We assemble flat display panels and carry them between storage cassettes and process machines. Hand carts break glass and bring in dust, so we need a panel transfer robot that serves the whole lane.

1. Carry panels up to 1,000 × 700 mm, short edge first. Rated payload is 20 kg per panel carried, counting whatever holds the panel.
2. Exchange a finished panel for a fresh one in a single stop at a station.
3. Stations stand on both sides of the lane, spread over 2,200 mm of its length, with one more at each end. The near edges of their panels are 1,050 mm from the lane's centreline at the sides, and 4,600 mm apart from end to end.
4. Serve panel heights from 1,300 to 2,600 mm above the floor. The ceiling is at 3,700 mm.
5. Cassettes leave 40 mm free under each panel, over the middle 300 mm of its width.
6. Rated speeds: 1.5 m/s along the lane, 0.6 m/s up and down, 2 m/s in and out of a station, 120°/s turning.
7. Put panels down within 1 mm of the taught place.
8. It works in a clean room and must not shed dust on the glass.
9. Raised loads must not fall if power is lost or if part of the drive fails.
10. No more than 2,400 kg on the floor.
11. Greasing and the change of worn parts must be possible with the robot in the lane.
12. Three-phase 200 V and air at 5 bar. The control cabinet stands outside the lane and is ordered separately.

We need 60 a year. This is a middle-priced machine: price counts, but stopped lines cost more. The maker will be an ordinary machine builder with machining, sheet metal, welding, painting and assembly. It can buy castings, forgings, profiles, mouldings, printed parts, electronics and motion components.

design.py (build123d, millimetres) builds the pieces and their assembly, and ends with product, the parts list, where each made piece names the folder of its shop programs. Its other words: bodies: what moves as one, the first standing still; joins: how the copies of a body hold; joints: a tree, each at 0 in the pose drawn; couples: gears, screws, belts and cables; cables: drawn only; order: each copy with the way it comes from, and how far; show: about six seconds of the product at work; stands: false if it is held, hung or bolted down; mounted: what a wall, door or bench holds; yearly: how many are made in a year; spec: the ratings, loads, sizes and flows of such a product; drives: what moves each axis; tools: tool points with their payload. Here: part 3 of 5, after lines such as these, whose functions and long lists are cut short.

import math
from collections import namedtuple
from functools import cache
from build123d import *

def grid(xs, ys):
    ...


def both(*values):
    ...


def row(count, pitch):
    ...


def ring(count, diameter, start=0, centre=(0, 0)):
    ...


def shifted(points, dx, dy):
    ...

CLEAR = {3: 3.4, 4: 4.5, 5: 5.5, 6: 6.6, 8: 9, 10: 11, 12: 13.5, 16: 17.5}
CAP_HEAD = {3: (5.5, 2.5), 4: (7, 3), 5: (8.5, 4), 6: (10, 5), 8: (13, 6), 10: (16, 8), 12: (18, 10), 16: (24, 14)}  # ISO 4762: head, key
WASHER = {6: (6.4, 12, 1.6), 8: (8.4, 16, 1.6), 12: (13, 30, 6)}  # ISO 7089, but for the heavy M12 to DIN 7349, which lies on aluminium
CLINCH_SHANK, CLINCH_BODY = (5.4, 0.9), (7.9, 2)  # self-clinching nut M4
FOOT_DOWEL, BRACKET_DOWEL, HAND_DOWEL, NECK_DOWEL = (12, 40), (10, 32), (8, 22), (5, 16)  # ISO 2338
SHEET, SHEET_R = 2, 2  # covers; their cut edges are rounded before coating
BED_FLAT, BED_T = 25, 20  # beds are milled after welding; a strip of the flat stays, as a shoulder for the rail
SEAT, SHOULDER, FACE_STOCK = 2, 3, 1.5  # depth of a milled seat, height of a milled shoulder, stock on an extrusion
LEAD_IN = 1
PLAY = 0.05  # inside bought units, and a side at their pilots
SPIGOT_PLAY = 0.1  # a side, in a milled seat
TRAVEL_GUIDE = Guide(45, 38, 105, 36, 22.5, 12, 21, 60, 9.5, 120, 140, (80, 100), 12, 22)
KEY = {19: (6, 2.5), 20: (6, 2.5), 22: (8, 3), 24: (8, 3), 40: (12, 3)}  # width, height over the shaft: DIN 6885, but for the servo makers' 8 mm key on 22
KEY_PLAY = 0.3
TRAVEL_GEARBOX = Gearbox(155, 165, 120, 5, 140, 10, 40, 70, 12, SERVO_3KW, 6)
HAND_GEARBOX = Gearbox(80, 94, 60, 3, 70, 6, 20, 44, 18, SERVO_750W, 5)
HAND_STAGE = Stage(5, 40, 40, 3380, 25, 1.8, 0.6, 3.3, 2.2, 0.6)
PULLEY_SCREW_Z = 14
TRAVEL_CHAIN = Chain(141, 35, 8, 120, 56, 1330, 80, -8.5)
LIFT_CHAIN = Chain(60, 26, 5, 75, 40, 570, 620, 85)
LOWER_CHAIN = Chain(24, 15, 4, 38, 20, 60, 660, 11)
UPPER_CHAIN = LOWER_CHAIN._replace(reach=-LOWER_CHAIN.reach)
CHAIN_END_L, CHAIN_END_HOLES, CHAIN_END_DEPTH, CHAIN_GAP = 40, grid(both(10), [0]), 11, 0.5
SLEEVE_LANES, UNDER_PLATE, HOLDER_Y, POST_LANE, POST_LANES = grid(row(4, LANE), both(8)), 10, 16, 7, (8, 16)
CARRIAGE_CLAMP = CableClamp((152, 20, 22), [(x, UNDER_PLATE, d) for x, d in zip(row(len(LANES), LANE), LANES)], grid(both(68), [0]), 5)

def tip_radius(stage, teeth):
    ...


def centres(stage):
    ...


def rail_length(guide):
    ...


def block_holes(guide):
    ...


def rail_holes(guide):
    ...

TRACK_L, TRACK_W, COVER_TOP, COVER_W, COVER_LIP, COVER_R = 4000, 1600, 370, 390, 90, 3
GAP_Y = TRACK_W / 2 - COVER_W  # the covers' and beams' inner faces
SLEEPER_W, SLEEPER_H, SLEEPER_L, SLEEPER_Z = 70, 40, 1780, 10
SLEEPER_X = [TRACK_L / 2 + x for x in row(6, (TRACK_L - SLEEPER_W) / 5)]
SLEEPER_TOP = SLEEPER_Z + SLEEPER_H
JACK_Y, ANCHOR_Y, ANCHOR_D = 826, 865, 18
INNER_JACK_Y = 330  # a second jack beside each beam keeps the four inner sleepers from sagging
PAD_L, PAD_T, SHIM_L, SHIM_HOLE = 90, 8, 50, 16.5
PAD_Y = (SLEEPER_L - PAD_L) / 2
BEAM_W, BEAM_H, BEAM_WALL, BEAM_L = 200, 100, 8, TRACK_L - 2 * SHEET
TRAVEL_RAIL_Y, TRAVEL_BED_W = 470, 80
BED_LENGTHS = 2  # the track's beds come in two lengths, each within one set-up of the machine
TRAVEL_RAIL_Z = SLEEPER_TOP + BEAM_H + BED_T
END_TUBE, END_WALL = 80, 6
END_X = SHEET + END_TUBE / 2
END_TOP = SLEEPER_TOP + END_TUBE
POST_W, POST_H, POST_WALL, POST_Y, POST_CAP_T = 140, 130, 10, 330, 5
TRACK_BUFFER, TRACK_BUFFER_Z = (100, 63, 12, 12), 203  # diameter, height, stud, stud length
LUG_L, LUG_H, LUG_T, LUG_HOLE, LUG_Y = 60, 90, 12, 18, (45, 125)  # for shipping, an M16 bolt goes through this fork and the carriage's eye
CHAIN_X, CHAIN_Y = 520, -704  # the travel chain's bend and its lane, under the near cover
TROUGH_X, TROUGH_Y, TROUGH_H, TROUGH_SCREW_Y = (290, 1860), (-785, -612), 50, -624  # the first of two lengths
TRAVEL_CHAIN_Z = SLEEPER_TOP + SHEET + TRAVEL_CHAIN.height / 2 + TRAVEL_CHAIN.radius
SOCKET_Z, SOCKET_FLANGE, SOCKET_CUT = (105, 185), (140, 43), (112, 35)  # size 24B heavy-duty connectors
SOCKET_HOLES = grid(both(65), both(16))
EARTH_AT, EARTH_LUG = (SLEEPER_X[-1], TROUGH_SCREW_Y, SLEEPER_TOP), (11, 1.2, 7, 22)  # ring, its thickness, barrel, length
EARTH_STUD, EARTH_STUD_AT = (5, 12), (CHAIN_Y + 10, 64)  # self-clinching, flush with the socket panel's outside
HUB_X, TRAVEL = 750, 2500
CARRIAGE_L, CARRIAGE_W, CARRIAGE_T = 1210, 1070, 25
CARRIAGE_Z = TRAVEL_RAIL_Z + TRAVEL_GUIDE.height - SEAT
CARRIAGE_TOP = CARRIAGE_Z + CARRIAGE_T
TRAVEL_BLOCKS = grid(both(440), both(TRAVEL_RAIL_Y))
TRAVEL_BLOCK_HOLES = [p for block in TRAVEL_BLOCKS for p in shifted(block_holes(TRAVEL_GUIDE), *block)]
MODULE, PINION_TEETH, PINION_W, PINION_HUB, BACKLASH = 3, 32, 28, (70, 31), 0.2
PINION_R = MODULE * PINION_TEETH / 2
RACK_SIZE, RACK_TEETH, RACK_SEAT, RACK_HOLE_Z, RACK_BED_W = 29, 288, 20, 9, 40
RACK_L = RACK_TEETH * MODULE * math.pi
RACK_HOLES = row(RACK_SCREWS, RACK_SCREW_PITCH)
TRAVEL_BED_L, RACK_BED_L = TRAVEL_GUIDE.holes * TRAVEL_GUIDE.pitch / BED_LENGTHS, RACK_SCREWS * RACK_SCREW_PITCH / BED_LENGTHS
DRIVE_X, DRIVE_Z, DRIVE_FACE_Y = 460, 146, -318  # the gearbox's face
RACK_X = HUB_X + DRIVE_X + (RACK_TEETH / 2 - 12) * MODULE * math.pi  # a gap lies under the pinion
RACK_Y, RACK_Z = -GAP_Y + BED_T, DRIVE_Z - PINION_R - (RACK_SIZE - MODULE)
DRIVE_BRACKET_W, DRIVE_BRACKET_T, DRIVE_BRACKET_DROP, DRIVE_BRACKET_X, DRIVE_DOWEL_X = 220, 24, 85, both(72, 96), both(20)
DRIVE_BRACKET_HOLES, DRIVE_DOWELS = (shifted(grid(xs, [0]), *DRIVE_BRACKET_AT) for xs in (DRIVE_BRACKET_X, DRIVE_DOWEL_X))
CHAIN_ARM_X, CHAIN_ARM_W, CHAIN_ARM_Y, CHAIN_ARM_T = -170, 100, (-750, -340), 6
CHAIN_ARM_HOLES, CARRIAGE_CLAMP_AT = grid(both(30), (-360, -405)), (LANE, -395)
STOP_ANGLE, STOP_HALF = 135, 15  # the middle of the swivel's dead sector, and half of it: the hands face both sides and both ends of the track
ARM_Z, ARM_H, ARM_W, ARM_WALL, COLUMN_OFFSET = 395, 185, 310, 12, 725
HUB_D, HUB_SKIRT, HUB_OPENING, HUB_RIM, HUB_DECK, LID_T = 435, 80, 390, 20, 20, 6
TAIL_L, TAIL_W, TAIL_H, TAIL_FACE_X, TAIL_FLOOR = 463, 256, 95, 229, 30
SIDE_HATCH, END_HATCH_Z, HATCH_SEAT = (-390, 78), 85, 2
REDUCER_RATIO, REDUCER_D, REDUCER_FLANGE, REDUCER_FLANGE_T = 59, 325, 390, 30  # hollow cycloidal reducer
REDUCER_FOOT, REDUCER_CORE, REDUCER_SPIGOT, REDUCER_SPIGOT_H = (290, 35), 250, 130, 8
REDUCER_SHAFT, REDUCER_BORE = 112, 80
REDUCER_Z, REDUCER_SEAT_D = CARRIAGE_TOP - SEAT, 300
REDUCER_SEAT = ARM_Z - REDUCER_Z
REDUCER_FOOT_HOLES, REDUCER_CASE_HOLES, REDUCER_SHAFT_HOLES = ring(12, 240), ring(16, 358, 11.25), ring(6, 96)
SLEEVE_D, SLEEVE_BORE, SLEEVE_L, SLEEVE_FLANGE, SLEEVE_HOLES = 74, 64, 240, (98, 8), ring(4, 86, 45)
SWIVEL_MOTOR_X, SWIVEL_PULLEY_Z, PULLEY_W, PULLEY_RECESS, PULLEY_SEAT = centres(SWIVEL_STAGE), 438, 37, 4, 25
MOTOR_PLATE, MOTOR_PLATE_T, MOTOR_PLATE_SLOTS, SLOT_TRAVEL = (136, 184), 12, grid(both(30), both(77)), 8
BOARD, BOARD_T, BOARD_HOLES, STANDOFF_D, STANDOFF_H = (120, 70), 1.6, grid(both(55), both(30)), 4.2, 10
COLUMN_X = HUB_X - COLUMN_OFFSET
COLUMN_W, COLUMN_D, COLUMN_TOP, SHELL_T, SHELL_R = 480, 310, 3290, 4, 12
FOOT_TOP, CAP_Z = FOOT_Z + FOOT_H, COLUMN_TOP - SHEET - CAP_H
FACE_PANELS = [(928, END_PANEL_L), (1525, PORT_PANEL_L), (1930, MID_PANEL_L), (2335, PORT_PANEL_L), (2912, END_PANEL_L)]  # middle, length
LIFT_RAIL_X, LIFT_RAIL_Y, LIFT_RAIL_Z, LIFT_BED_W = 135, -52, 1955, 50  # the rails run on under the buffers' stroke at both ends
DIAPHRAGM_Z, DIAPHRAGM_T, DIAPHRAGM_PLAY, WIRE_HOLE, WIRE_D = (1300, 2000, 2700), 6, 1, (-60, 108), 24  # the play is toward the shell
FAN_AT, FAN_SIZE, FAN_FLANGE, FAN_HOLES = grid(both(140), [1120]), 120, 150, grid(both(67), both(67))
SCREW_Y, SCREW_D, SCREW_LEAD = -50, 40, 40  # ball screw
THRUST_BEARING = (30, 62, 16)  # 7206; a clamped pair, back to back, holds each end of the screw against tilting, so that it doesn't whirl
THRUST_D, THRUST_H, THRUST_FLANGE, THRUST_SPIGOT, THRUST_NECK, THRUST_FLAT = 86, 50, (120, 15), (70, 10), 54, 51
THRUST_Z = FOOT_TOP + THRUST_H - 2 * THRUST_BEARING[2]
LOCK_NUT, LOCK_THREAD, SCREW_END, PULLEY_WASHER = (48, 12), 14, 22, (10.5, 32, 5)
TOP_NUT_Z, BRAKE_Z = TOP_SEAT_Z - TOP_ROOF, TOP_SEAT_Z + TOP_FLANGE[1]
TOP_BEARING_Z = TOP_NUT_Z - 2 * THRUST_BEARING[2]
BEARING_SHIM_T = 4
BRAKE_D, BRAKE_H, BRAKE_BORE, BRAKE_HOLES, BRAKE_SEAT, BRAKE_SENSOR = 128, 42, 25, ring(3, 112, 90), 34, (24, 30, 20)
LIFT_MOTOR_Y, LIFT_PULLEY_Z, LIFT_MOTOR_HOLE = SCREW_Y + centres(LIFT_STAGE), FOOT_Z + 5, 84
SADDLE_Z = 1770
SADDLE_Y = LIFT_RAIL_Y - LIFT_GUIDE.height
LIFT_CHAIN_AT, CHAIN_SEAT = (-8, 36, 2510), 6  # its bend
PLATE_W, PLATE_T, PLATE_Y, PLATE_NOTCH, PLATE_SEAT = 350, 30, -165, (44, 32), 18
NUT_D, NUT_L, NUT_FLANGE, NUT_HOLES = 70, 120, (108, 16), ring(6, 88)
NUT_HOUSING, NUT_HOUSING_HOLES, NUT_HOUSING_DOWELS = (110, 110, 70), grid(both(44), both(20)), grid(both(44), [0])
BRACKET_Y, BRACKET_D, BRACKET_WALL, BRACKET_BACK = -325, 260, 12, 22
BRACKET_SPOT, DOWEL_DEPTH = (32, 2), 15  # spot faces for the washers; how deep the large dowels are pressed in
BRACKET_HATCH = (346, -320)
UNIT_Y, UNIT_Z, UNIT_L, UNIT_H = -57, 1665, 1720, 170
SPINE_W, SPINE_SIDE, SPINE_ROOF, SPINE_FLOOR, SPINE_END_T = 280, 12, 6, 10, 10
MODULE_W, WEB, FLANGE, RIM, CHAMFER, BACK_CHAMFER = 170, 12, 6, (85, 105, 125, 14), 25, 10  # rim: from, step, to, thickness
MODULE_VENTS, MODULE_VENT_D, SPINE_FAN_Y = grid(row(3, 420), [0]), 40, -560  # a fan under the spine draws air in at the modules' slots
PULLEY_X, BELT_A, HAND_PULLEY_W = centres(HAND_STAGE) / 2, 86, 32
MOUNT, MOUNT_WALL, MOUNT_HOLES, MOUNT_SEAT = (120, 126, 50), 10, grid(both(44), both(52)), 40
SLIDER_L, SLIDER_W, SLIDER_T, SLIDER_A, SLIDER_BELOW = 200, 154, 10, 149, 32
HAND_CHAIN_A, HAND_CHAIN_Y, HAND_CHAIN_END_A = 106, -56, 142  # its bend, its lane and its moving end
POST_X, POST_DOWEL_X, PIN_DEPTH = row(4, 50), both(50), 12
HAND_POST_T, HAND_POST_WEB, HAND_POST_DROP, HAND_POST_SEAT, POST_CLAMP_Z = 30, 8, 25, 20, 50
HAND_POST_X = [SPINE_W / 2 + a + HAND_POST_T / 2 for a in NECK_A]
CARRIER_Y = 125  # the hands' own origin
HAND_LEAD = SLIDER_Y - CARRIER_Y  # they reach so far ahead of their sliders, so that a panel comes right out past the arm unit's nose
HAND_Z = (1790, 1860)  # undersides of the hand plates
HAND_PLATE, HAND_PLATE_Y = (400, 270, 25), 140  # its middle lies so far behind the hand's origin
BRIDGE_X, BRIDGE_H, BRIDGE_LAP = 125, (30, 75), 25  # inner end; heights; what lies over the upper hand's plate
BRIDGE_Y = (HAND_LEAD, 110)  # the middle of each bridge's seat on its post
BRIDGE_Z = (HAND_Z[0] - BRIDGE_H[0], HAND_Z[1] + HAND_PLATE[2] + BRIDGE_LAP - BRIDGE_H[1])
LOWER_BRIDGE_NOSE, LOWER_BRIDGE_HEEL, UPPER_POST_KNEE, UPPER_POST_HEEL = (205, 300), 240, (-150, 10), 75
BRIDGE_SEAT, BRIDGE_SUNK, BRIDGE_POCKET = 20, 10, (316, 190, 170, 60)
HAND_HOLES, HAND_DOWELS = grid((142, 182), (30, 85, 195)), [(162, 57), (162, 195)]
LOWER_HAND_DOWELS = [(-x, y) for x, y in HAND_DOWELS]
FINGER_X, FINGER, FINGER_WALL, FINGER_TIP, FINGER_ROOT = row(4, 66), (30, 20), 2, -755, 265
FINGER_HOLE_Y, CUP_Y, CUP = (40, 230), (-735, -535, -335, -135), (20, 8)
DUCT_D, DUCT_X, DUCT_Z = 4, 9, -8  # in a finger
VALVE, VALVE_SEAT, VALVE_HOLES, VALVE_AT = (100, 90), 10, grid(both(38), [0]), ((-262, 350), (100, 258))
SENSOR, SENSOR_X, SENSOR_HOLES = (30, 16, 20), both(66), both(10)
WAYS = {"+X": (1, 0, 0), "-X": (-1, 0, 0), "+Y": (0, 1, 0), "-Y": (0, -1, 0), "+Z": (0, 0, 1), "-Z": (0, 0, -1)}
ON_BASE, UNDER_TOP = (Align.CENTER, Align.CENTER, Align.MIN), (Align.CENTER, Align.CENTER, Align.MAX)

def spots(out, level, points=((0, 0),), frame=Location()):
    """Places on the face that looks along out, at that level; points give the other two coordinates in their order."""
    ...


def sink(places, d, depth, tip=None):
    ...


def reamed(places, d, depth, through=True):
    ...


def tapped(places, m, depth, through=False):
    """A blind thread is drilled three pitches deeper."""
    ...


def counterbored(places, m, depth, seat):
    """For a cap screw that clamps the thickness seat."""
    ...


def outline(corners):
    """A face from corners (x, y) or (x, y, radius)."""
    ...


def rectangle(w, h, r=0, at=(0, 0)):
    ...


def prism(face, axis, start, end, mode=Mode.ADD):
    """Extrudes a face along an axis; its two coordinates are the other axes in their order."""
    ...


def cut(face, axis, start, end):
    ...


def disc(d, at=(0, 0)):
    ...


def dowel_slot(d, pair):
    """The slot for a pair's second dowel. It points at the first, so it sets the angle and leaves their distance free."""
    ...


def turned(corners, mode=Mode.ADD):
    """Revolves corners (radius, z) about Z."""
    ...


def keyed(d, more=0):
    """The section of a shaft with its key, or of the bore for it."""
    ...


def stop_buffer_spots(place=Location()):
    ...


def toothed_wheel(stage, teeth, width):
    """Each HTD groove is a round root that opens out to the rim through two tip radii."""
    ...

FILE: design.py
# ---------------------------------------------------------------- hands
def post_holes(k):
    """A post lies on its neck at z = 0; Y is up, and the cables climb its rear edge."""
    top, middle, rear = BRIDGE_Z[k] - UNIT_Z, BRIDGE_Y[k] - HAND_LEAD, ("-X", "+X")[k]
    counterbored(spots("+Z", HAND_POST_T, grid(POST_X, [0])), 8, HAND_POST_T, HAND_POST_SEAT)
    reamed(spots("-Z", 0, grid(POST_DOWEL_X, [0])), HAND_DOWEL[0], PIN_DEPTH, through=False)
    tapped(spots("+Y", top, shifted(grid(POST_X, [HAND_POST_T / 2]), middle, 0)), 8, 22)
    reamed(spots("+Y", top, shifted(grid(POST_DOWEL_X, [HAND_POST_T / 2]), middle, 0)), HAND_DOWEL[0], PIN_DEPTH, through=False)
    tapped(spots(rear, WAYS[rear][0] * SLIDER_L / 2, [(POST_CLAMP_Z, HAND_POST_T / 2 - POST_LANE)]), 4, 9)


@cache
def make_lower_post():
    top, half = BRIDGE_Z[0] - UNIT_Z, SLIDER_L / 2
    with BuildPart() as post:
        prism(outline([(-half, top), (-half, -HAND_POST_DROP, 12), (half, -HAND_POST_DROP, 12), (half, top)]), "Z", 0, HAND_POST_T)
        cut(rectangle(SLIDER_L - 30, top - 55, 14, at=(0, (top - 15) / 2)), "Z", HAND_POST_WEB, HAND_POST_T)
        post_holes(0)
    return post.part


@cache
def make_upper_post():
    """Leans forward from the neck to the bridge."""
    top, middle, half, (knee, chin) = BRIDGE_Z[1] - UNIT_Z, BRIDGE_Y[1] - HAND_LEAD, SLIDER_L / 2, UPPER_POST_KNEE
    with BuildPart() as post:
        prism(outline([(middle - half, top), (middle - half, chin, 12), (knee, -HAND_POST_DROP, 12), (half, -HAND_POST_DROP, 12), (half, UPPER_POST_HEEL, 12), (middle + half, top)]), "Z", 0, HAND_POST_T)
        post_holes(1)
    return post.part


def on_post(k, along):
    """Places on a post's top, about the hand's origin."""
    return shifted(grid([0], along), (2 * k - 1) * HAND_POST_X[k], BRIDGE_Y[k])


@cache
def make_lower_bridge():
    """About the hand's origin; it reaches forward from the post, and the hand plate lies on it."""
    high, outer, front, (nose, waist) = BRIDGE_H[0], HAND_POST_X[0] + HAND_POST_T / 2, HAND_PLATE_Y - HAND_PLATE[1] / 2, LOWER_BRIDGE_NOSE
    near, far = (BRIDGE_Y[0] + y for y in both(SLIDER_L / 2))
    with BuildPart() as bridge:
        prism(outline([(-x, y, 3) for x, y in ((BRIDGE_X, front), (BRIDGE_X, waist), (LOWER_BRIDGE_HEEL, far), (outer, far), (outer, near), (nose, front))]), "Z", 0, high)
        counterbored(spots("+Z", high, on_post(0, POST_X)), 8, high, BRIDGE_SEAT)
        reamed(spots("-Z", 0, on_post(0, POST_DOWEL_X)), HAND_DOWEL[0], PIN_DEPTH, through=False)
        counterbored(spots("-Z", 0, [(-x, y) for x, y in HAND_HOLES]), 8, high, BRIDGE_SEAT)
        reamed(spots("+Z", high, LOWER_HAND_DOWELS[:1]), HAND_DOWEL[0], PIN_DEPTH, through=False)
        cut(dowel_slot(HAND_DOWEL[0], LOWER_HAND_DOWELS), "Z", high, high - PIN_DEPTH)
        tapped(spots("+Z", high, shifted(VALVE_HOLES, *VALVE_AT[0])), 5, 13)
    return bridge.part


@cache
def make_upper_bridge():
    """About the hand's origin; the hand plate hangs in its rebate."""
    high, outer, rebate = BRIDGE_H[1], HAND_POST_X[1] + HAND_POST_T / 2, BRIDGE_H[1] - BRIDGE_LAP
    x, width, length, depth = BRIDGE_POCKET
    with BuildPart() as bridge:
        prism(rectangle(outer - BRIDGE_X, SLIDER_L, 3, at=((outer + BRIDGE_X) / 2, BRIDGE_Y[1])), "Z", 0, high)
        cut(rectangle(HAND_PLATE[0] + 12, SLIDER_L, at=(0, BRIDGE_Y[1])), "Z", 0, rebate)
        cut(rectangle(width, length, 14, at=(x, BRIDGE_Y[1])), "Z", 0, depth)
        counterbored(spots("+Z", high, on_post(1, POST_X)), 8, high, high - BRIDGE_SUNK)
        reamed(spots("-Z", 0, on_post(1, POST_DOWEL_X)), HAND_DOWEL[0], PIN_DEPTH, through=False)
        counterbored(spots("+Z", high, HAND_HOLES), 8, BRIDGE_LAP, BRIDGE_LAP - BRIDGE_SUNK)
        reamed(spots("-Z", rebate, HAND_DOWELS[:1]), HAND_DOWEL[0], PIN_DEPTH, through=False)
        cut(dowel_slot(HAND_DOWEL[0], HAND_DOWELS), "Z", rebate, rebate + PIN_DEPTH)
    return bridge.part


@cache
def make_hand_plate():
    """About the hand's origin; the lower hand has it turned over."""
    width, length, thick = HAND_PLATE
    front = HAND_PLATE_Y - length / 2
    with BuildPart() as plate:
        prism(rectangle(width, length, 8, at=(0, HAND_PLATE_Y)), "Z", 0, thick)
        cut(rectangle(width - 80, 70, 14, at=(0, HAND_PLATE_Y + 5)), "Z", 0, thick)
        tapped(spots("+Z", thick, HAND_HOLES), 8, thick, through=True)
        reamed(spots("+Z", thick, HAND_DOWELS), HAND_DOWEL[0], PIN_DEPTH, through=False)
        tapped(spots("+Z", thick, grid(FINGER_X, FINGER_HOLE_Y)), 6, thick, through=True)
        tapped(spots("+Z", thick, shifted(VALVE_HOLES, *VALVE_AT[1])), 5, 13)
        tapped(spots("-Y", front, grid([at + x for at in SENSOR_X for x in SENSOR_HOLES], [thick / 2])), 3, 11)
    return plate.part


# ---------------------------------------------------------------- bought parts, to their catalogue sizes
def size_of(standard):
    m, length = standard.split()[1].lstrip("M").split("x")
    return int(m), int(length)


@cache
def make_screw(standard):
    kind, (m, length) = standard.split()[0], size_of(standard)
    r, tip = m / 2, min(0.12 * m, 0.6)
    shank = [(0, -length), (r - tip, -length), (r, tip - length)]
    head, key = CAP_HEAD.get(m, (m, m / 2))
    with BuildPart() as screw:
        if kind == "ISO4762":
            top, socket = m, 0.55 * m
            turned(shank + [(r, 0), (head / 2, 0), (head / 2, 0.9 * m), (head / 2 - 0.1 * m, m), (0, m)])
        elif kind == "ISO7380":
            top, socket, key = 0.55 * m, 0.33 * m, 0.6 * m
            turned(shank + [(r, 0), (0.95 * m, 0), (0.95 * m, 0.08 * m), (0.86 * m, 0.22 * m), (0.39 * m, top), (0, top)])
        elif kind == "ISO10642":
            top, socket, key = 0, 0.44 * m, 0.6 * m
            turned(shank + [(r, -0.62 * m), (1.12 * m, 0), (0, 0)])
        else:
            top, socket, key = 0, 0.55 * m, r
            turned(shank + [(r, 0), (0, 0)])
        cut(outline(ring(6, key / math.cos(math.pi / 6))), "Z", top - socket, top)
    return screw.part


@cache
def make_dowel(d, length):
    with BuildPart() as dowel:
        turned([(0, 0), (0.4 * d, 0), (d / 2, d / 10), (d / 2, length - d / 10), (0.4 * d, length), (0, length)])
    return dowel.part


@cache
def make_ring(bore, outside, high):
    with BuildPart() as bush:
        turned([(bore / 2, 0), (outside / 2, 0), (outside / 2, high), (bore / 2, high)])
    return bush.part


@cache
def make_clinch_nut():
    (shank, drop), (body, high) = CLINCH_SHANK, CLINCH_BODY
    with BuildPart() as nut:
        turned([(2, -drop), (shank / 2, -drop), (shank / 2, 0), (body / 2, 0), (body / 2, high), (2, high)])
    return nut.part


def race_line(bore, outside, width, more=0):
    """Between a bearing's rings; the row of balls is drawn as a ridge on the inner one."""
    land, balls = bore / 2 + 0.16 * (outside - bore) + more, bore / 2 + 0.36 * (outside - bore) + more
    return [(land, 0), (land, width / 4 - more), (balls, width / 4 - more), (balls, 0.75 * width + more), (land, 0.75 * width + more), (land, width)]


@cache
def make_inner_ring(bore, outside, width):
    with BuildPart() as inner:
        turned([(bore / 2, 0), *race_line(bore, outside, width), (bore / 2, width)])
    return inner.part


@cache
def make_outer_ring(bore, outside, width):
    with BuildPart() as outer:
        turned([(outside / 2, 0, 1), *race_line(bore, outside, width, PLAY), (outside / 2, width, 1)])
    return outer.part


@cache
def make_anchor():
    """Stud, washer and nut; what is bonded into the floor is left off."""
    with BuildPart() as anchor:
        prism(disc(16), "Z", 0, SLEEPER_TOP + 19)
        prism(disc(30), "Z", SLEEPER_TOP, SLEEPER_TOP + 3)
        prism(outline(ring(6, 24 / math.cos(math.pi / 6))), "Z", SLEEPER_TOP + 3, SLEEPER_TOP + 16)
    return anchor.part


@cache
def make_buffer(d, high, stud, stud_l):
    with BuildPart() as buffer:
        turned([(0, -stud_l), (stud / 2, -stud_l), (stud / 2, 0), (d / 2, 0), (d / 2, high, d / 8), (0, high)])
    return buffer.part


def rail_section(guide, more=0):
    w, h = guide.w / 2 + more, guide.h
    side = [(w, 0), (w, 0.38 * h), (w - 0.1 * guide.w, 0.5 * h), (w - 0.1 * guide.w, 0.64 * h - more), (w, 0.76 * h - more), (w, h + more)]
    return outline(side + [(-y, z) for y, z in side[::-1]])


@cache
def make_rail(guide):
    with BuildPart() as rail:
        prism(rail_section(guide), "X", -rail_length(guide) / 2, rail_length(guide) / 2)
        counterbored(spots("+Z", guide.h, rail_holes(guide)), guide.screw, guide.h, guide.seat)
    return rail.part


@cache
def make_block(guide):
    """Steel body between two end caps with wipers; z = 0 is the rail's foot."""
    with BuildPart() as block:
        prism(rectangle(0.72 * guide.block_l, guide.block_w), "Z", guide.gap, guide.height)
        prism(rectangle(guide.block_l, min(guide.block_w - 2, 1.9 * guide.w)), "Z", guide.gap, guide.height - 2)
        cut(rail_section(guide, PLAY), "X", -guide.block_l, guide.block_l)
        sink(spots("+Z", guide.height, block_holes(guide)), guide.block_screw, guide.block_depth)
    return block.part


def plugs(servo):
    """Where the power cable and the encoder cable leave a motor, and which way."""
    if servo.size > 100:
        return [((-servo.size / 2 - 14, y, 90 - servo.length), (0, 0, 1)) for y in (-10, -34)]
    return [((-servo.size / 2 - 14, 0, z), (-1, 0, 0)) for z in (-100, -130)]


@cache
def make_stator(servo):
    """Flange at z = 0; behind it the winding, the brake and the encoder's cap."""
    half, notch, cap = servo.size / 2, servo.pcd / 2 / math.sqrt(2) - 1.3 * servo.screw, 0.18 * servo.length
    corner = [(half, notch), (notch, notch, 0.8 * servo.screw), (notch, half)]
    turn = lambda points: [(-y, x, *r) for x, y, *r in points]
    with BuildPart() as stator:
        prism(rectangle(servo.size, servo.size, servo.size / 10), "Z", -servo.flange, 0)
        prism(disc(servo.pilot - 2 * PLAY), "Z", 0, servo.pilot_h)
        prism(outline(corner + turn(corner) + turn(turn(corner)) + turn(turn(turn(corner)))), "Z", cap - servo.length, -servo.flange)
        prism(disc(0.8 * servo.size), "Z", -servo.length, cap - servo.length)
        for (x, y, z), way in plugs(servo):
            if way[2]:
                prism(disc(22, (x, y)), "Z", z - 45, z)
                prism(disc(20, (y, z - 32)), "X", x, -half)
            else:
                prism(rectangle(18, 18, 3, at=(y, z)), "X", x, -0.35 * servo.size)
        sink(spots("+Z", 0, ring(4, servo.pcd, 45)), CLEAR[servo.screw], servo.flange)
        turned(rotor_outline(servo, servo.pilot_h, PLAY), Mode.SUBTRACT)
    return stator.part


def rotor_outline(servo, tip, more=0):
    """Shaft, magnet drum, brake disc and encoder disc."""
    r, size, length = servo.shaft / 2 + more, servo.size, servo.length
    steps = [(0.26 * size, 0.14, 0.58), (0.36 * size, 0.7, 0.73), (0.2 * size, 0.89, 0.9)]
    out = [(0, tip), (r, tip)]
    for radius, start, end in steps:
        out += [(r, more - start * length), (radius + more, more - start * length), (radius + more, -end * length - more), (r, -end * length - more)]
    return out[:-1] + [(0, out[-1][1])]


@cache
def make_rotor(servo):
    with BuildPart() as rotor:
        turned(rotor_outline(servo, servo.shaft_l))
        prism(keyed(servo.shaft), "Z", servo.pilot_h + 5, servo.shaft_l - 2)
    return rotor.part


def gearbox_split(box):
    """Where the input's sun meets the output's carrier."""
    return box.motor.shaft_l + 15 - box.length


def carrier_outline(box, tip, more=0):
    r, split = box.shaft / 2 + more, gearbox_split(box)
    return [(0, tip), (r, tip), (r, more - 14), (0.36 * box.d + more, more - 14), (0.36 * box.d + more, split - more), (0, split - more)]


def input_outline(box, more=0):
    """The hub for the motor's shaft, in its bearing."""
    r, low, top = box.motor.shaft + more, box.motor.pilot_h + 4 - box.length, gearbox_split(box) - 0.5 + 10 * more
    return [(0, low), (r, low), (r, low + 20 - more), (r + 6, low + 20 - more), (r + 6, low + 30 + more), (r, low + 30 + more), (r, top), (0, top)]


@cache
def make_gearbox(box):
    motor = box.motor
    with BuildPart() as housing:
        prism(disc(box.d), "Z", -box.length, 0)
        prism(disc(box.pilot - 2 * PLAY), "Z", 0, box.pilot_h)
        prism(rectangle(motor.size, motor.size, motor.size / 10), "Z", -box.length, 0.3 * motor.size - box.length)
        turned(carrier_outline(box, box.pilot_h, PLAY), Mode.SUBTRACT)
        cut(disc(motor.pilot), "Z", -box.length, motor.pilot_h + 4 - box.length)
        turned(input_outline(box, PLAY), Mode.SUBTRACT)
        sink(spots("+Z", 0, ring(4, box.pcd, 45)), box.screw, 1.3 * box.screw + 4)
        sink(spots("-Z", -box.length, ring(4, motor.pcd, 45)), motor.screw, 2 * motor.screw)
    return housing.part


@cache
def make_gearbox_output(box):
    with BuildPart() as shaft:
        turned(carrier_outline(box, box.shaft_l))
        prism(disc(box.shaft + 10), "Z", box.pilot_h + 1, box.collar)
        prism(keyed(box.shaft), "Z", box.collar + 2, box.shaft_l - 2)
        sink(spots("+Z", box.shaft_l), box.screw, 2.6 * box.screw)  # centre thread
    return shaft.part


@cache
def make_gearbox_input(box):
    motor = box.motor
    with BuildPart() as hub:
        turned(input_outline(box))
        cut(keyed(motor.shaft, KEY_PLAY), "Z", -box.length, motor.shaft_l + 1 - box.length)
    return hub.part


def set_screw_spot(bore):
    """An M6 x 10 set screw bears on the key here."""
    return spots("+X", bore / 2 + KEY[bore][1] + 10, [(0, PULLEY_SCREW_Z)])[0]


@cache
def make_pinion():
    """Teeth from z = 0 up, the hub below; a tooth points along -Y."""
    pressure, tip, root = math.radians(20), PINION_R + MODULE, PINION_R - 1.25 * MODULE
    base, involute = PINION_R * math.cos(pressure), lambda a: math.tan(a) - a
    half = lambda r: (math.pi * MODULE / 2 - BACKLASH) / 2 / PINION_R + involute(pressure) - involute(math.acos(min(base / r, 1)))
    radii = [root, base + 0.5, PINION_R - 1, PINION_R + 1, tip]
    polar = lambda r, a: (r * math.cos(a), r * math.sin(a))
    with BuildPart() as pinion:
        with BuildSketch():
            with BuildLine():
                for k in range(PINION_TEETH):
                    mid = math.tau * k / PINION_TEETH
                    up, down = [polar(r, mid - half(r)) for r in radii], [polar(r, mid + half(r)) for r in radii[::-1]]
                    Spline(*up)
                    Line(up[-1], down[0])
                    Spline(*down)
                    Line(down[-1], polar(root, mid + math.tau / PINION_TEETH - half(root)))
            make_face()
        extrude(amount=PINION_W)
        prism(disc(PINION_HUB[0]), "Z", -PINION_HUB[1], 0)
        cut(keyed(TRAVEL_GEARBOX.shaft, KEY_PLAY), "Z", -PINION_HUB[1], PINION_W)
    return pinion.part


@cache
def make_rack():
    """Its side lies on y = 0, its back on z = 0; it ends in the middle of a gap."""
    pitch, slope, line = math.pi * MODULE, math.tan(math.radians(20)), RACK_SIZE - MODULE
    tooth = [(-pitch / 4 - 1.25 * MODULE * slope, line - 1.25 * MODULE), (-pitch / 4 + MODULE * slope, RACK_SIZE)]
    tooth += [(-x, z) for x, z in tooth[::-1]]
    teeth = [p for x in row(RACK_TEETH, pitch) for p in shifted(tooth, x, 0)]
    with BuildPart() as rack:
        prism(outline([(-RACK_L / 2, 0), (-RACK_L / 2, tooth[0][1]), *teeth, (RACK_L / 2, tooth[0][1]), (RACK_L / 2, 0)]), "Y", 0, RACK_SIZE)
        counterbored(spots("+Y", RACK_SIZE, grid(RACK_HOLES, [RACK_HOLE_Z])), 8, RACK_SIZE, RACK_SEAT)
    return rack.part


def flanged_wheel(stage, width):
    toothed_wheel(stage, stage.small, width)
    for z in (0, width - 1.5):
        prism(disc(2 * tip_radius(stage, stage.small) + 7), "Z", z, z + 1.5)


@cache
def make_small_pulley(stage, bore, width):
    with BuildPart() as pulley:
        flanged_wheel(stage, width)
        cut(keyed(bore, KEY_PLAY), "Z", 0, width)
        cut(disc(6, (0, PULLEY_SCREW_Z)), "X", 0, 100)
    return pulley.part


def idler_outline(more=0):
    """The inner rings of the idler's two bearings, with their spacers."""
    return [(6.1, -4), (10 + more, -4), (10 + more, 2 - more), (13.5 + more, 2 - more), (13.5 + more, HAND_PULLEY_W - 2 + more), (10 + more, HAND_PULLEY_W - 2 + more),
            (10 + more, HAND_PULLEY_W + 1), (6.1, HAND_PULLEY_W + 1)]


@cache
def make_idler():
    with BuildPart() as idler:
        flanged_wheel(HAND_STAGE, HAND_PULLEY_W)
        turned(idler_outline(PLAY), Mode.SUBTRACT)
        cut(disc(14), "Z", 0, HAND_PULLEY_W)
    return idler.part


@cache
def make_idler_race():
    with BuildPart() as race:
        turned(idler_outline())
    return race.part


@cache
def make_belt(stage):
    """Round the large pulley at the origin and the small one on +X; its teeth are left off"""
    span, large, small = centres(stage), tip_radius(stage, stage.large), tip_radius(stage, stage.small)
    cos = (large - small) / span
    sin = math.sqrt(1 - cos**2)
    with BuildPart() as belt:
        for more, mode in ((stage.back, Mode.ADD), (0, Mode.SUBTRACT)):
            a, b = large + more, small + more
            with BuildSketch():
                with BuildLine():
                    first = ThreePointArc((a * cos, a * sin), (-a, 0), (a * cos, -a * sin))
                    second = ThreePointArc((span + b * cos, -b * sin), (span + b, 0), (span + b * cos, b * sin))
                    Line(first @ 1, second @ 0)
                    Line(second @ 1, first @ 0)
                make_face()
            extrude(amount=stage.width / 2, both=True, mode=mode)
    return belt.part


def reducer_core(more=0):
    """The line between the reducer's carrier and its case, over the two main bearings."""
    r, low, top = REDUCER_CORE / 2 + more, REDUCER_FOOT[1] + 3 * bool(more), REDUCER_SEAT + 5 + more
    return [(r, low), (r, low + 25), (r - 12, low + 37), (r - 12, top - 37), (r, top - 25), (r, top)]


@cache
def make_reducer_carrier():
    (foot, thick), bore, spigot = REDUCER_FOOT, REDUCER_SHAFT / 2 + PLAY, REDUCER_SPIGOT / 2 - SPIGOT_PLAY
    core = [(r - PLAY - 2 * (k in (2, 3)), z) for k, (r, z) in enumerate(reducer_core(PLAY))]
    with BuildPart() as carrier:
        turned([(SLEEVE_D / 2, -REDUCER_SPIGOT_H), (spigot, -REDUCER_SPIGOT_H), (spigot, 0), (foot / 2, 0), (foot / 2, thick), (core[0][0], thick), *core[1:-1], (core[0][0], REDUCER_SEAT + 5),
                (bore, REDUCER_SEAT + 5), (bore, 10), (SLEEVE_D / 2, 10)])
        sink(spots("-Z", 0, REDUCER_FOOT_HOLES), 12, 24)
        sink(spots("-Z", -REDUCER_SPIGOT_H, SLEEVE_HOLES), 4, 10)
    return carrier.part


@cache
def make_reducer_case():
    r, flange, core, top = REDUCER_D / 2 - SPIGOT_PLAY, REDUCER_FLANGE / 2, reducer_core(PLAY), REDUCER_SEAT + HUB_DECK
    with BuildPart() as case:
        turned([*core, (REDUCER_SHAFT / 2 + PLAY, core[-1][1]), (REDUCER_SHAFT / 2 + PLAY, top), (r - LEAD_IN, top), (r, top - LEAD_IN), (r, REDUCER_SEAT), (flange, REDUCER_SEAT),
                (flange, REDUCER_SEAT - REDUCER_FLANGE_T), (r, REDUCER_SEAT - REDUCER_FLANGE_T), (r, core[0][1])])
        sink(spots("+Z", REDUCER_SEAT, REDUCER_CASE_HOLES), 12, REDUCER_FLANGE_T)
        cut(disc(REDUCER_SHAFT + 16), "Z", top - 12, top - 5)
    return case.part


@cache
def make_reducer_shaft():
    top, collar = SWIVEL_PULLEY_Z + PULLEY_RECESS - REDUCER_Z, REDUCER_SEAT + HUB_DECK
    with BuildPart() as shaft:
        prism(disc(REDUCER_SHAFT), "Z", 11, collar)
        prism(disc(REDUCER_SHAFT - 2 * PLAY), "Z", collar, top)
        prism(disc(REDUCER_SHAFT + 15), "Z", collar - 12 + PLAY, collar - 5 - PLAY)
        cut(disc(REDUCER_BORE), "Z", 0, top)
        sink(spots("+Z", top, REDUCER_SHAFT_HOLES), 6, 14)
    return shaft.part


def brake_flat():
    """Taken off the screw's upper end; it drives the brake's hub."""
    return rectangle(4, BRAKE_BORE, at=(BRAKE_BORE / 2, 0))


@cache
def make_ball_screw():
    """Its ball track is left off"""
    pulley, end, journal, r = LIFT_PULLEY_Z + PULLEY_W, SCREW_END / 2, THRUST_BEARING[0] / 2, SCREW_D / 2
    neck, nut, shoulder, top = BRAKE_BORE / 2, THRUST_Z - LOCK_THREAD, FOOT_TOP + THRUST_H, BRAKE_Z + BRAKE_H - 2
    top_shoulder, top_nut = TOP_BEARING_Z - BEARING_SHIM_T, TOP_NUT_Z + LOCK_THREAD
    with BuildPart() as screw:
        turned([(0, LIFT_PULLEY_Z + 1), (end - 0.5, LIFT_PULLEY_Z + 1), (end, LIFT_PULLEY_Z + 1.5), (end, pulley), (journal - 1, pulley), (journal - 1, nut), (journal, nut), (journal, shoulder), (r, shoulder),
                (r, top_shoulder), (journal, top_shoulder), (journal, top_nut - LEAD_IN), (journal - LEAD_IN, top_nut), (neck, top_nut), (neck, top - 0.5), (neck - 0.5, top), (0, top)])
        prism(keyed(SCREW_END), "Z", LIFT_PULLEY_Z + 3, pulley - 2)
        sink(spots("-Z", LIFT_PULLEY_Z + 1), 10, 26)
        cut(brake_flat(), "Z", top - BRAKE_H + 5, top)
    return screw.part


@cache
def make_ball_nut():
    flange, thick = NUT_FLANGE
    with BuildPart() as nut:
        prism(disc(NUT_D), "Z", thick - NUT_L, 0)
        prism(disc(flange), "Z", 0, thick)
        cut(disc(SCREW_D + 2 * PLAY), "Z", -NUT_L, thick)
        sink(spots("+Z", thick, NUT_HOLES), CLEAR[8], thick)
    return nut.part


@cache
def make_lock_nut():
    (d, high), bore = LOCK_NUT, THRUST_BEARING[0] / 2
    with BuildPart() as nut:
        turned([(bore, -high), (d / 2, -high), (d / 2, -2), (SCREW_D / 2, 0), (bore, 0)])
        sink(spots("-Z", -high, ring(4, 40)), 4, 5)  # for a pin spanner
    return nut.part


def brake_outline(more=0):
    return [(0, 3 - more), (20 + more, 3 - more), (20 + more, 8 - more), (42 + more, 8 - more), (42 + more, 14 + more), (20 + more, 14 + more), (20 + more, BRAKE_H - 6 + more), (0, BRAKE_H - 6 + more)]


@cache
def make_brake():
    """The sensor on its side counts the notches of the disc, and so sees the screw itself turn."""
    with BuildPart() as brake:
        Cylinder(BRAKE_D / 2, BRAKE_H, align=ON_BASE)
        prism(rectangle(*BRAKE_SENSOR[:2], 3, at=(0, BRAKE_D / 2)), "Z", 2, 2 + BRAKE_SENSOR[2])
        turned(brake_outline(0.3), Mode.SUBTRACT)
        cut(disc(BRAKE_BORE + 4), "Z", 0, BRAKE_H)
        counterbored(spots("+Z", BRAKE_H, BRAKE_HOLES), 6, BRAKE_H, BRAKE_SEAT)
    return brake.part


@cache
def make_brake_disc():
    with BuildPart() as rotor:
        turned(brake_outline())
        cut((disc(BRAKE_BORE) - brake_flat()).face(), "Z", 0, BRAKE_H)
    return rotor.part


def chain_post(chain):
    """The face of the fixed end's bracket, which reaches sideways to a wall."""
    side = math.copysign(chain.width / 2, chain.reach) + chain.reach
    return spots("+Y" if chain.reach > 0 else "-Y", side, shifted(CHAIN_END_HOLES, chain.fixed - CHAIN_END_L / 2, -chain.radius))


@cache
def make_chain(chain):
    """About its bend, the fixed leg below."""
    r, half, y = chain.radius, chain.height / 2, chain.width / 2
    bend = lambda radius: [(chain.fixed, -radius), (-radius, -radius, radius - 0.01), (-radius, radius, radius - 0.01), (chain.moving, radius)]
    links = [Pos(x, 0, z) for z, leg in ((-r, chain.fixed), (r, chain.moving)) for x in range(chain.pitch // 2, leg - chain.wall, chain.pitch)]
    bent = int(math.pi * r / chain.pitch)
    links += [Rot(0, turn - 90, 0) * Pos(0, 0, r) for turn in row(bent, 180 / bent)]
    side = math.copysign(y, chain.reach)
    with BuildPart() as energy_chain:
        for at in both(y):
            prism(outline(bend(r + half) + bend(r - half)[::-1]), "Y", at, at - math.copysign(chain.wall, at))
        with Locations(*[link * Pos(0, 0, z) for link in links for z in both(half - 1.5)]):
            Box(chain.pitch / 4, chain.width - 2, 2)
        prism(rectangle(CHAIN_END_L, chain.height - 5, at=(chain.fixed - CHAIN_END_L / 2, -r)), "Y", side, side + chain.reach)
        sink(chain_post(chain), 4, CHAIN_END_DEPTH)
    return energy_chain.part


@cache
def make_chain_end(width, reach):
    """The bracket at the moving end; it is screwed on at z = 0."""
    with BuildPart() as end:
        Box(CHAIN_END_L, width, reach, align=UNDER_TOP)
        sink(spots("+Z", 0, CHAIN_END_HOLES), 4, CHAIN_END_DEPTH)
    return end.part


def make_cable_clamp(clamp):
    """Cables pass along Y, and the screws draw it shut along Z. Its layers and their rubber liners are drawn as one"""
    length, width, high = clamp.size
    with BuildPart() as block:
        prism(rectangle(length, width, 2), "Z", 0, high)
        for x, z, d in clamp.ways:
            cut(disc(d, (x, z)), "Y", -width, width)
        sink(spots("+Z", high, clamp.holes), clamp.hole, high)
    return block.part


@cache
def make_fan():
    """The filter cassette lies outside, on z = 0; the fan reaches inside, behind a guard."""
    with BuildPart() as fan:
        prism(rectangle(FAN_FLANGE, FAN_FLANGE, 8), "Z", 0, 4)
        prism(rectangle(FAN_SIZE, FAN_SIZE, 8), "Z", -38, 16)
        cut(disc(FAN_SIZE - 8), "Z", -36, -6)
        prism(disc(45), "Z", -36, -6)
        for y in row(7, 14):
            for start, end in ((13, 16), (-38, -36)):
                cut(rectangle(FAN_SIZE - 20, 8, at=(0, y)), "Z", start, end)
        sink(spots("+Z", 4, FAN_HOLES), CLEAR[4], 4)
    return fan.part


@cache
def make_socket():
    (length, width), (hole_l, hole_w) = SOCKET_FLANGE, SOCKET_CUT
    with BuildPart() as socket:
        prism(rectangle(length, width, 3), "Z", 0, 4)
        prism(rectangle(hole_l + 6, width, 3), "Z", 4, 28)
        prism(rectangle(hole_l - 1, hole_w - 1, 2), "Z", -20, 0)
        cut(rectangle(hole_l - 4, hole_w - 2, 2), "Z", 14, 28)
        prism(rectangle(4, 4, at=(hole_l / 2 - 4, hole_w / 2 - 3)), "Z", 14, 28)  # keys the plug
        sink(spots("+Z", 4, SOCKET_HOLES), CLEAR[4], 4)
    return socket.part


@cache
def make_earth_lug():
    d, thick, barrel, length = EARTH_LUG
    with BuildPart() as lug:
        prism(disc(d), "Z", 0, thick)
        prism(rectangle(length / 2, barrel, at=(-length / 4, 0)), "Z", 0, thick)
        prism(disc(barrel, (0, barrel / 2 + thick / 4)), "X", -length, 2 - length / 2)
        sink(spots("+Z", thick), CLEAR[5], thick)
    return lug.part


@cache
def make_earth_stud():
    r, length = EARTH_STUD[0] / 2, EARTH_STUD[1]
    with BuildPart() as stud:
        turned([(0, 0), (r, 0), (r, length - 0.6), (r - 0.6, length), (0, length)])
    return stud.part


@cache
def make_earth_nut():
    with BuildPart() as nut:
        prism(outline(ring(6, 8 / math.cos(math.pi / 6))), "Z", 0, 4.7)
        turned([(0, 4.7), (3.75, 4.7), (3.2, 6.2), (0, 6.2)])
        cut(disc(EARTH_STUD[0]), "Z", 0, 6.2)
    return nut.part


@cache
def make_cable_bush():
    with BuildPart() as bush:
        turned([(6, -DIAPHRAGM_T - 2), (WIRE_D / 2, -DIAPHRAGM_T - 2), (WIRE_D / 2, 0), (WIRE_D / 2 + 3, 0), (WIRE_D / 2 + 3, 2), (6, 2)])
    return bush.part


@cache
def make_finger():
    """A carbon tube with a plugged tip, a bonded root insert and, under the cups, a bonded strip with a narrow duct; its top is z = 0."""
    (width, high), wall, root = FINGER, FINGER_WALL, FINGER_HOLE_Y[0] - 30
    with BuildPart() as finger:
        prism(rectangle(width, high, 2, at=(0, -high / 2)), "Y", FINGER_TIP, FINGER_ROOT)
        cut(rectangle(width - 2 * wall, high - 2 * wall, at=(0, -high / 2)), "Y", FINGER_TIP + 5, root)
        prism(rectangle(2 * DUCT_D, 2 * DUCT_D + wall, at=(0, DUCT_Z + wall / 2)), "Y", FINGER_TIP + 5, root)
        cut(disc(DUCT_D, (0, DUCT_Z)), "Y", CUP_Y[0] - DUCT_D, root + 2 * DUCT_D)
        cut(rectangle(DUCT_X + DUCT_D + 1, DUCT_D + 1, at=(DUCT_X / 2, DUCT_Z)), "Y", root + DUCT_D, root + 2 * DUCT_D)
        cut(disc(DUCT_D, (DUCT_X, DUCT_Z)), "Y", root + DUCT_D, FINGER_ROOT)
        sink(spots("+Z", 0, grid([0], CUP_Y)), 5, -DUCT_Z - 1)
        sink(spots("+Z", 0, grid([0], FINGER_HOLE_Y)), CLEAR[6], high)
    return finger.part


@cache
def make_cup():
    d, high = CUP
    with BuildPart() as cup:
        turned([(1, -5), (2.5, -5), (2.5, 0), (5, 0), (5, high / 2), (d / 2, high - 1), (d / 2, high), (d / 2 - 1, high), (1, high / 2)])
    return cup.part


@cache
def make_valve(high):
    with BuildPart() as valve:
        prism(rectangle(*VALVE, 5), "Z", 0, high)
        counterbored(spots("+Z", high, VALVE_HOLES), 5, high, VALVE_SEAT)
    return valve.part


@cache
def make_sensor():
    length, depth, high = SENSOR
    with BuildPart() as sensor:
        prism(rectangle(length, high, 2), "Z", 0, depth)
        sink(spots("+Z", depth, grid(SENSOR_HOLES, [0])), CLEAR[3], depth)
        sink(spots("+Z", depth, [(0, CUP[1] + 1 - HAND_PLATE[2] / 2)]), 8, 1)  # its lens looks along the fingers, at the panel's edge
    return sensor.part


# ---------------------------------------------------------------- where each copy sits, in the order of assembly
AT, BODIES, STANDARD, PINNED = {}, {"track": []}, {}, []
UP, DOWN, LEFT, RIGHT, FRONT, BACK = (WAYS[k] for k in ("+Z", "-Z", "-X", "+X", "-Y", "+Y"))

def frame(origin, z, x=RIGHT):
    return Plane(origin, x_dir=x, z_dir=z).location


def along(place, way=UP):
    return [round(v, 6) for v in (place * Pos(*way)).position - place.position]


def add_copies(body, name, places):
    first = len(AT.setdefault(name, []))
    AT[name] += places
    names = [f"{name}-{first + k + 1}" for k in range(len(places))]
    BODIES.setdefault(body, []).extend(names)
    return names


def put(body, name, places, travel, way=None):
    """Steps that bring these copies in from way, or else down their own Z."""
    places, steps = places if isinstance(places, list) else [places], {}
    for copy, place in zip(add_copies(body, name, places), places):
        steps.setdefault(tuple(way or along(place)), []).append(copy)
    return [{"put": names, "from": list(side), "travel": travel} for side, names in steps.items()]


def screws(body, name, standard, places, sunk=2):
    STANDARD[name] = standard
    return put(body, name, places, size_of(standard)[1] + sunk)


def washed(body, name, standard, places):
    """Screws over slots, wide holes or soft metal, each on a washer."""
    m = size_of(standard)[0]
    return put(body, f"Washer M{m}", places, 10) + screws(body, name, standard, [p * Pos(0, 0, WASHER[m][2]) for p in places])


def dowels(body, name, into, places):
    """They are pressed into the last copy of a piece, and slide into its mate."""
    steps = put(body, name, places, 40)
    PINNED.extend(([copy], [f"{into}-{len(AT[into])}"]) for step in steps for copy in step["put"])
    return steps


def unit(place, travel, way, *parts):
    """The fixed and moving parts (body, name) of a bought unit go in together."""
    return [{"put": [copy for body, name in parts for copy in add_copies(body, name, [place])], "from": list(way), "travel": travel}]


def group(name, travel, way, *steps):
    return [{"group": name, "steps": sum(steps, [])}, {"put": ["@" + name], "from": list(way), "travel": travel}]


def clinched(body, name, place, nuts, travel, way, *more):
    """A sheet with its nuts, which are pressed in after coating."""
    return group(name.lower(), travel, way, put(body, name, place, 20), put(body, "Clinch nut", nuts, 10), *more)


def cable_clamp(body, name, clamp, place):
    return put(body, name, place, 10) + screws(body, "Cable clamp screw", "ISO4762 M4x35", spots("+Z", clamp.size[2], clamp.holes, place))


def laid(body, name, place):
    return [{"put": add_copies(body, name, [place]), "in_place": "threaded"}]


def flange_spots(servo, motor):
    return spots("-Z", -servo.flange, ring(4, servo.pcd, 45), motor)


def end_washer(body, name, place):
    """Washer and screw that hold a keyed wheel against its shaft's shoulder."""
    return put(body, name, place, 20) + screws(body, "End screw", "ISO4762 M10x25", [place * Pos(0, 0, PULLEY_WASHER[2])])


def fan_steps(body, places):
    return put(body, "Fan", places, 60) + screws(body, "Flange screw", "ISO7380 M4x10", [p for fan in places for p in spots("+Z", 4, FAN_HOLES, fan)])


def chain_steps(name, fixed, moving, chain, place, end, wall):
    screw = ("Chain screw", "ISO7380 M4x12") if wall <= SHELL_T else ("Hand chain screw", "ISO7380 M4x16")
    return [
        {"put": add_copies(fixed, f"{name} chain", [place]) + add_copies(moving, f"{name} chain end", [end]), "in_place": "threaded"},
        *screws(fixed, *screw, [place * p * Pos(0, 0, wall) for p in chain_post(chain)]),
        *screws(moving, "Chain end screw", "ISO4762 M4x16", spots("+Z", CHAIN_SEAT, CHAIN_END_HOLES, end), 60),
    ]


def turn_about(x):
    """Swings what is drawn for the far side of the track to the near side."""
    return Pos(x, 0, 0) * Rot(0, 0, 180) * Pos(-x, 0, 0)


ENDS = [Location(), turn_about(TRACK_L / 2)]
HUB = Pos(HUB_X, 0, 0)
CARRIAGE = Pos(HUB_X, 0, CARRIAGE_Z)
DECK = Pos(HUB_X, 0, CARRIAGE_TOP)
REDUCER = Pos(HUB_X, 0, REDUCER_Z)
TRAVEL_BOX = frame((HUB_X + DRIVE_X, DRIVE_FACE_Y, DRIVE_Z), FRONT)
TRAVEL_MOTOR = TRAVEL_BOX * Pos(0, 0, -TRAVEL_GEARBOX.length)
PINION = TRAVEL_BOX * Pos(0, 0, TRAVEL_GEARBOX.collar + PINION_HUB[1])
STOP = DECK * Rot(0, 0, STOP_ANGLE)
SLEEVE = REDUCER * Pos(0, 0, -REDUCER_SPIGOT_H)
ARM = Pos(HUB_X, 0, ARM_Z)
SWIVEL_PLATE = ARM * Pos(SWIVEL_MOTOR_X, 0, TAIL_H)
SWIVEL_MOTOR = frame((HUB_X + SWIVEL_MOTOR_X, 0, ARM_Z + TAIL_H + MOTOR_PLATE_T), DOWN)
SWIVEL_PINION = frame((HUB_X + SWIVEL_MOTOR_X, 0, SWIVEL_PULLEY_Z + PULLEY_W), DOWN)
COLUMN = Pos(COLUMN_X, 0, 0)
SCREW = Pos(COLUMN_X, SCREW_Y, 0)
LIFT_PLATE = Pos(COLUMN_X, LIFT_MOTOR_Y, FOOT_TOP) * Rot(0, 0, 90)
LIFT_MOTOR = frame((COLUMN_X, LIFT_MOTOR_Y, FOOT_TOP + MOTOR_PLATE_T), DOWN)
LIFT_PINION = frame((COLUMN_X, LIFT_MOTOR_Y, LIFT_PULLEY_Z + PULLEY_W), DOWN)
LIFT_RAILS = [frame((COLUMN_X + x, LIFT_RAIL_Y, LIFT_RAIL_Z), FRONT, UP) for x in both(LIFT_RAIL_X)]
FANS = spots("+Y", COLUMN_D / 2, FAN_AT, COLUMN)
FACE = [frame((COLUMN_X, -COLUMN_D / 2, z), FRONT) for z, _ in FACE_PANELS]
SADDLE = frame((COLUMN_X, SADDLE_Y, SADDLE_Z), FRONT)
SADDLE_PLATE = frame((COLUMN_X, PLATE_Y, SADDLE_Z), FRONT)
NUT = SCREW * Pos(0, 0, SADDLE_Z + NUT_HOUSING[2] / 2)
BRACKET = Pos(COLUMN_X, BRACKET_Y, SADDLE_Z)
UNIT = Pos(HUB_X, UNIT_Y, UNIT_Z)
PAD = Pos(HUB_X, BRACKET_Y, UNIT_Z - UNIT_H / 2)
SPINE_FAN = spots("-Z", -UNIT_H / 2, [(0, SPINE_FAN_Y)], UNIT)[0]
HANDS = ("lower", "upper")
MODULES = [UNIT * frame((-SPINE_W / 2, 0, 0), LEFT, FRONT), UNIT * frame((SPINE_W / 2, 0, 0), RIGHT, BACK)]
HAND_BOXES = [m * Pos(-PULLEY_X, 0, WEB + MOUNT[2] - MOUNT_WALL) * Rot(0, 0, 180) for m in MODULES]
HAND_MOTORS = [box * Pos(0, 0, -HAND_GEARBOX.length) for box in HAND_BOXES]
HAND_ORIGINS = [Pos(HUB_X, CARRIER_Y, z) for z in HAND_Z]
HATCHES = [spots("-Y", -ARM_W / 2, [SIDE_HATCH], ARM)[0], spots("-Y", -BRACKET_D / 2, [BRACKET_HATCH], BRACKET)[0]]
BOARDS = [hatch * Pos(0, 0, SHEET - STANDOFF_H) * Rot(180, 0, 0) for hatch in HATCHES]
SOCKETS = spots("+X", TRACK_L, grid([CHAIN_Y], SOCKET_Z))
PANEL_LUG = frame((TRACK_L - SHEET, *EARTH_STUD_AT), LEFT, BACK)
TRAVEL_LOOP = Pos(CHAIN_X, CHAIN_Y, TRAVEL_CHAIN_Z)
LIFT_LOOP = COLUMN * frame(LIFT_CHAIN_AT, RIGHT, DOWN)
HAND_CHAINS = (LOWER_CHAIN, UPPER_CHAIN)
HAND_LOOPS = [UNIT * frame((side * (SPINE_W / 2 + HAND_CHAIN_A), CHAIN_END_L / 2 - LOWER_CHAIN.fixed, HAND_CHAIN_Y), (side, 0, 0), BACK) for side in (-1, 1)]
TRAVEL_CHAIN_END = (TRAVEL_CHAIN.width / 2, round(TRAVEL_CHAIN_Z + TRAVEL_CHAIN.radius - TRAVEL_CHAIN.height / 2 - CHAIN_GAP - CARRIAGE_TOP - CHAIN_ARM_T, 1))
LIFT_CHAIN_POST = (LIFT_CHAIN.height, LIFT_CHAIN_AT[1] - LIFT_CHAIN.width / 2 - CHAIN_GAP - SADDLE_Y)
HAND_CHAIN_END = (10, -HAND_CHAIN_Y - LOWER_CHAIN.width / 2 - CHAIN_GAP - SLIDER_BELOW)


def track_steps():
    on = "track"
    rails = [Pos(TRACK_L / 2, y, TRAVEL_RAIL_Z) for y in both(TRAVEL_RAIL_Y)]
    posts = [end * Pos(END_X, y, END_TOP) for end in ENDS for y in both(POST_Y)]
    rib = lambda x: Pos(x, TRACK_W / 2 - SHEET, SLEEPER_TOP)
    jacks = grid(SLEEPER_X, [JACK_Y]) + grid(SLEEPER_X[1:-1], [INNER_JACK_Y])
    jacks = [turn * Pos(x, y, 0) for x, y in jacks for turn in (Location(), turn_about(x))]
    return [
        *put(on, "Level pad", [jack * Pos(0, PAD_Y - JACK_Y, 0) for jack in jacks], 20),
        *group("frame", 100, UP,
               put(on, "Sleeper", [Pos(x, 0, SLEEPER_Z) for x in SLEEPER_X], 50),
               put(on, "Track beam", [Pos(TRACK_L / 2, y, SLEEPER_TOP + BEAM_H / 2) for y in both(GAP_Y + BEAM_W / 2)], 120),
               put(on, "End tube", [end * Pos(END_X, 0, SLEEPER_TOP + END_TUBE / 2) for end in ENDS], 120),
               *[put(on, "Travel bed", rail * Pos(x, 0, -BED_T), 50) for rail in rails for x in row(BED_LENGTHS, TRAVEL_BED_L)],
               *[put(on, "Rack bed", frame((RACK_X + x, -GAP_Y, RACK_Z + RACK_HOLE_Z), BACK), 50) for x in row(BED_LENGTHS, RACK_BED_L)],
               put(on, "Buffer post", posts, 150),
               put(on, "Post cap", [post * Pos(0, 0, POST_H) for post in posts], 20),
               put(on, "Lock lug", [frame((x, y, END_TOP), FRONT) for x in (END_X, TRACK_L - END_X) for y in LUG_Y], 150, UP),
               put(on, "Cover rib", [turn * rib(x) for x in SLEEPER_X for turn in (Location(), turn_about(x))], 350),
               screws(on, "Jack screw", "ISO4026 M24x45", [jack * Pos(0, 0, PAD_T + 45) for jack in jacks])),
        *put(on, "Foot shim", spots("+Z", 0, grid(SLEEPER_X, [-ANCHOR_Y])), 60, FRONT),
        *put(on, "Foot shim", spots("+Z", 0, grid(SLEEPER_X, [ANCHOR_Y])), 60, BACK),
        *put(on, "Floor anchor", spots("+Z", 0, grid(SLEEPER_X, both(ANCHOR_Y))), 80),
        *put(on, "Travel rail", rails, 250),
        *screws(on, "Travel rail screw", "ISO4762 M12x40", [p for rail in rails for p in spots("+Z", TRAVEL_GUIDE.seat, rail_holes(TRAVEL_GUIDE), rail)]),
        *put("carriage", "Travel block", [Pos(HUB_X + x, y, TRAVEL_RAIL_Z) for x, y in TRAVEL_BLOCKS[::-1]], 1400, LEFT),
        *put(on, "Rack", Pos(RACK_X, RACK_Y, RACK_Z), 350),
        *screws(on, "Rack screw", "ISO4762 M8x35", spots("+Y", RACK_Y + RACK_SEAT, grid([RACK_X + x for x in RACK_HOLES], [RACK_Z + RACK_HOLE_Z])), 200),
        *put(on, "Cable trough", [Pos(SLEEPER_X[k] - SLEEPER_X[1], 0, SLEEPER_TOP) for k in (1, 3)], 3500, LEFT),
        *screws(on, "Trough screw", "ISO7380 M5x12", spots("+Z", SLEEPER_TOP + SHEET, grid(SLEEPER_X[1:5], [TROUGH_SCREW_Y]))),
        *put(on, "Earth lug", Pos(*EARTH_AT), 150),
        *screws(on, "Trough screw", "ISO7380 M5x12", [Pos(*EARTH_AT) * Pos(0, 0, EARTH_LUG[1])]),
        *put(on, "Track buffer", [spots("+X", END_TUBE / 2, [(0, TRACK_BUFFER_Z - END_TOP)], post)[0] for post in posts], 20),
    ]


def carriage_steps():
    on, box = "carriage", TRAVEL_GEARBOX
    chain_arm, clamp = DECK * Pos(CHAIN_ARM_X, 0, 0), spots("-Z", 0, [CARRIAGE_CLAMP_AT], CARRIAGE)[0]
    return [
        *group("carriage", 400, UP,
               put(on, "Carriage plate", CARRIAGE, 50),
               put(on, "Carriage rib", [CARRIAGE * Rot(0, 0, turn) * frame((0, 0, 0), FRONT) for turn in row(4, 90)], 100, DOWN),
               put(on, "Strike plate", [CARRIAGE * Rot(0, 0, turn) * frame((CARRIAGE_L / 2, y, 0), RIGHT, BACK) for turn in (0, 180) for y in both(POST_Y)], 100, DOWN),
               put(on, "Lock eye", [CARRIAGE * frame((0, sum(LUG_Y) / 2, 0), face, way) for face, way in ((BACK, LEFT), (FRONT, RIGHT))], 100, DOWN),
               put(on, "Swivel stop", STOP, 50),
               put(on, "Stop buffer", stop_buffer_spots(STOP), 20),
               unit(REDUCER, 50, UP, (on, "Reducer carrier"), ("turret", "Reducer case"), ("reducer input", "Reducer shaft")),
               screws(on, "Reducer foot screw", "ISO4762 M12x45", spots("-Z", 0, REDUCER_FOOT_HOLES, CARRIAGE)),
               put(on, "Cable sleeve", SLEEVE, 350, DOWN),
               screws(on, "Sleeve screw", "ISO4762 M4x16", spots("-Z", -SLEEVE_FLANGE[1], SLEEVE_HOLES, SLEEVE)),
               put(on, "Carriage cable clamp", clamp, 30),
               screws(on, "Carriage clamp screw", "ISO4762 M5x40", spots("-Z", -CARRIAGE_T, CARRIAGE_CLAMP.holes, clamp)),
               group("travel drive", 200, DOWN,
                     put(on, "Drive bracket", TRAVEL_BOX, 50),
                     dowels(on, "Bracket dowel", "Drive bracket", spots("+Z", SEAT - DOWEL_DEPTH, DRIVE_DOWELS, CARRIAGE)),
                     unit(TRAVEL_BOX, 90, BACK, (on, "Travel gearbox"), ("travel pinion", "Travel gearbox output"), ("travel rotor", "Travel gearbox input")),
                     screws(on, "Travel gearbox screw", "ISO4762 M10x40", spots("+Z", DRIVE_BRACKET_T, ring(4, box.pcd, 45), TRAVEL_BOX)),
                     put("travel pinion", "Pinion", PINION, 70),
                     end_washer("travel pinion", "Pinion washer", PINION * Pos(0, 0, PINION_W)),
                     unit(TRAVEL_MOTOR, 80, BACK, (on, "Motor 3 kW"), ("travel rotor", "Rotor 3 kW")),
                     screws(on, "Motor screw", "ISO4762 M8x25", flange_spots(box.motor, TRAVEL_MOTOR))),
               screws(on, "Drive bracket screw", "ISO4762 M10x40", spots("+Z", 0, DRIVE_BRACKET_HOLES, DECK))),
        *screws(on, "Travel block screw", "ISO4762 M12x40", spots("+Z", 0, TRAVEL_BLOCK_HOLES, DECK)),
        *put(on, "Chain arm", chain_arm, 200),
        *screws(on, "Chain arm screw", "ISO4762 M8x20", spots("+Z", CHAIN_ARM_T, CHAIN_ARM_HOLES, chain_arm)),
        *chain_steps("Travel", "track", on, TRAVEL_CHAIN, TRAVEL_LOOP, chain_arm * frame((0, CHAIN_Y, CHAIN_ARM_T), DOWN), SHEET),
    ]


def belt_motor(axis, rotor_kw, servo, plate, motor, pulley, travel):
    """A motor on its tensioning plate, with the small pulley."""
    rotor = f"{axis} rotor"
    return [
        *group(f"{axis} drive", travel, UP,
               put("turret", "Motor plate", plate, 20),
               unit(motor, 80, UP, ("turret", f"Motor {rotor_kw}"), (rotor, f"Rotor {rotor_kw}")),
               screws("turret", "Motor screw", "ISO4762 M8x25", flange_spots(servo, motor)),
               put(rotor, f"{axis.capitalize()} motor pulley", pulley, 50),
               screws(rotor, "Set screw", "ISO4026 M6x10", [pulley * set_screw_spot(servo.shaft)])),
        *washed("turret", "Motor plate screw", "ISO4762 M8x25", spots("+Z", MOTOR_PLATE_T, MOTOR_PLATE_SLOTS, plate)),
    ]
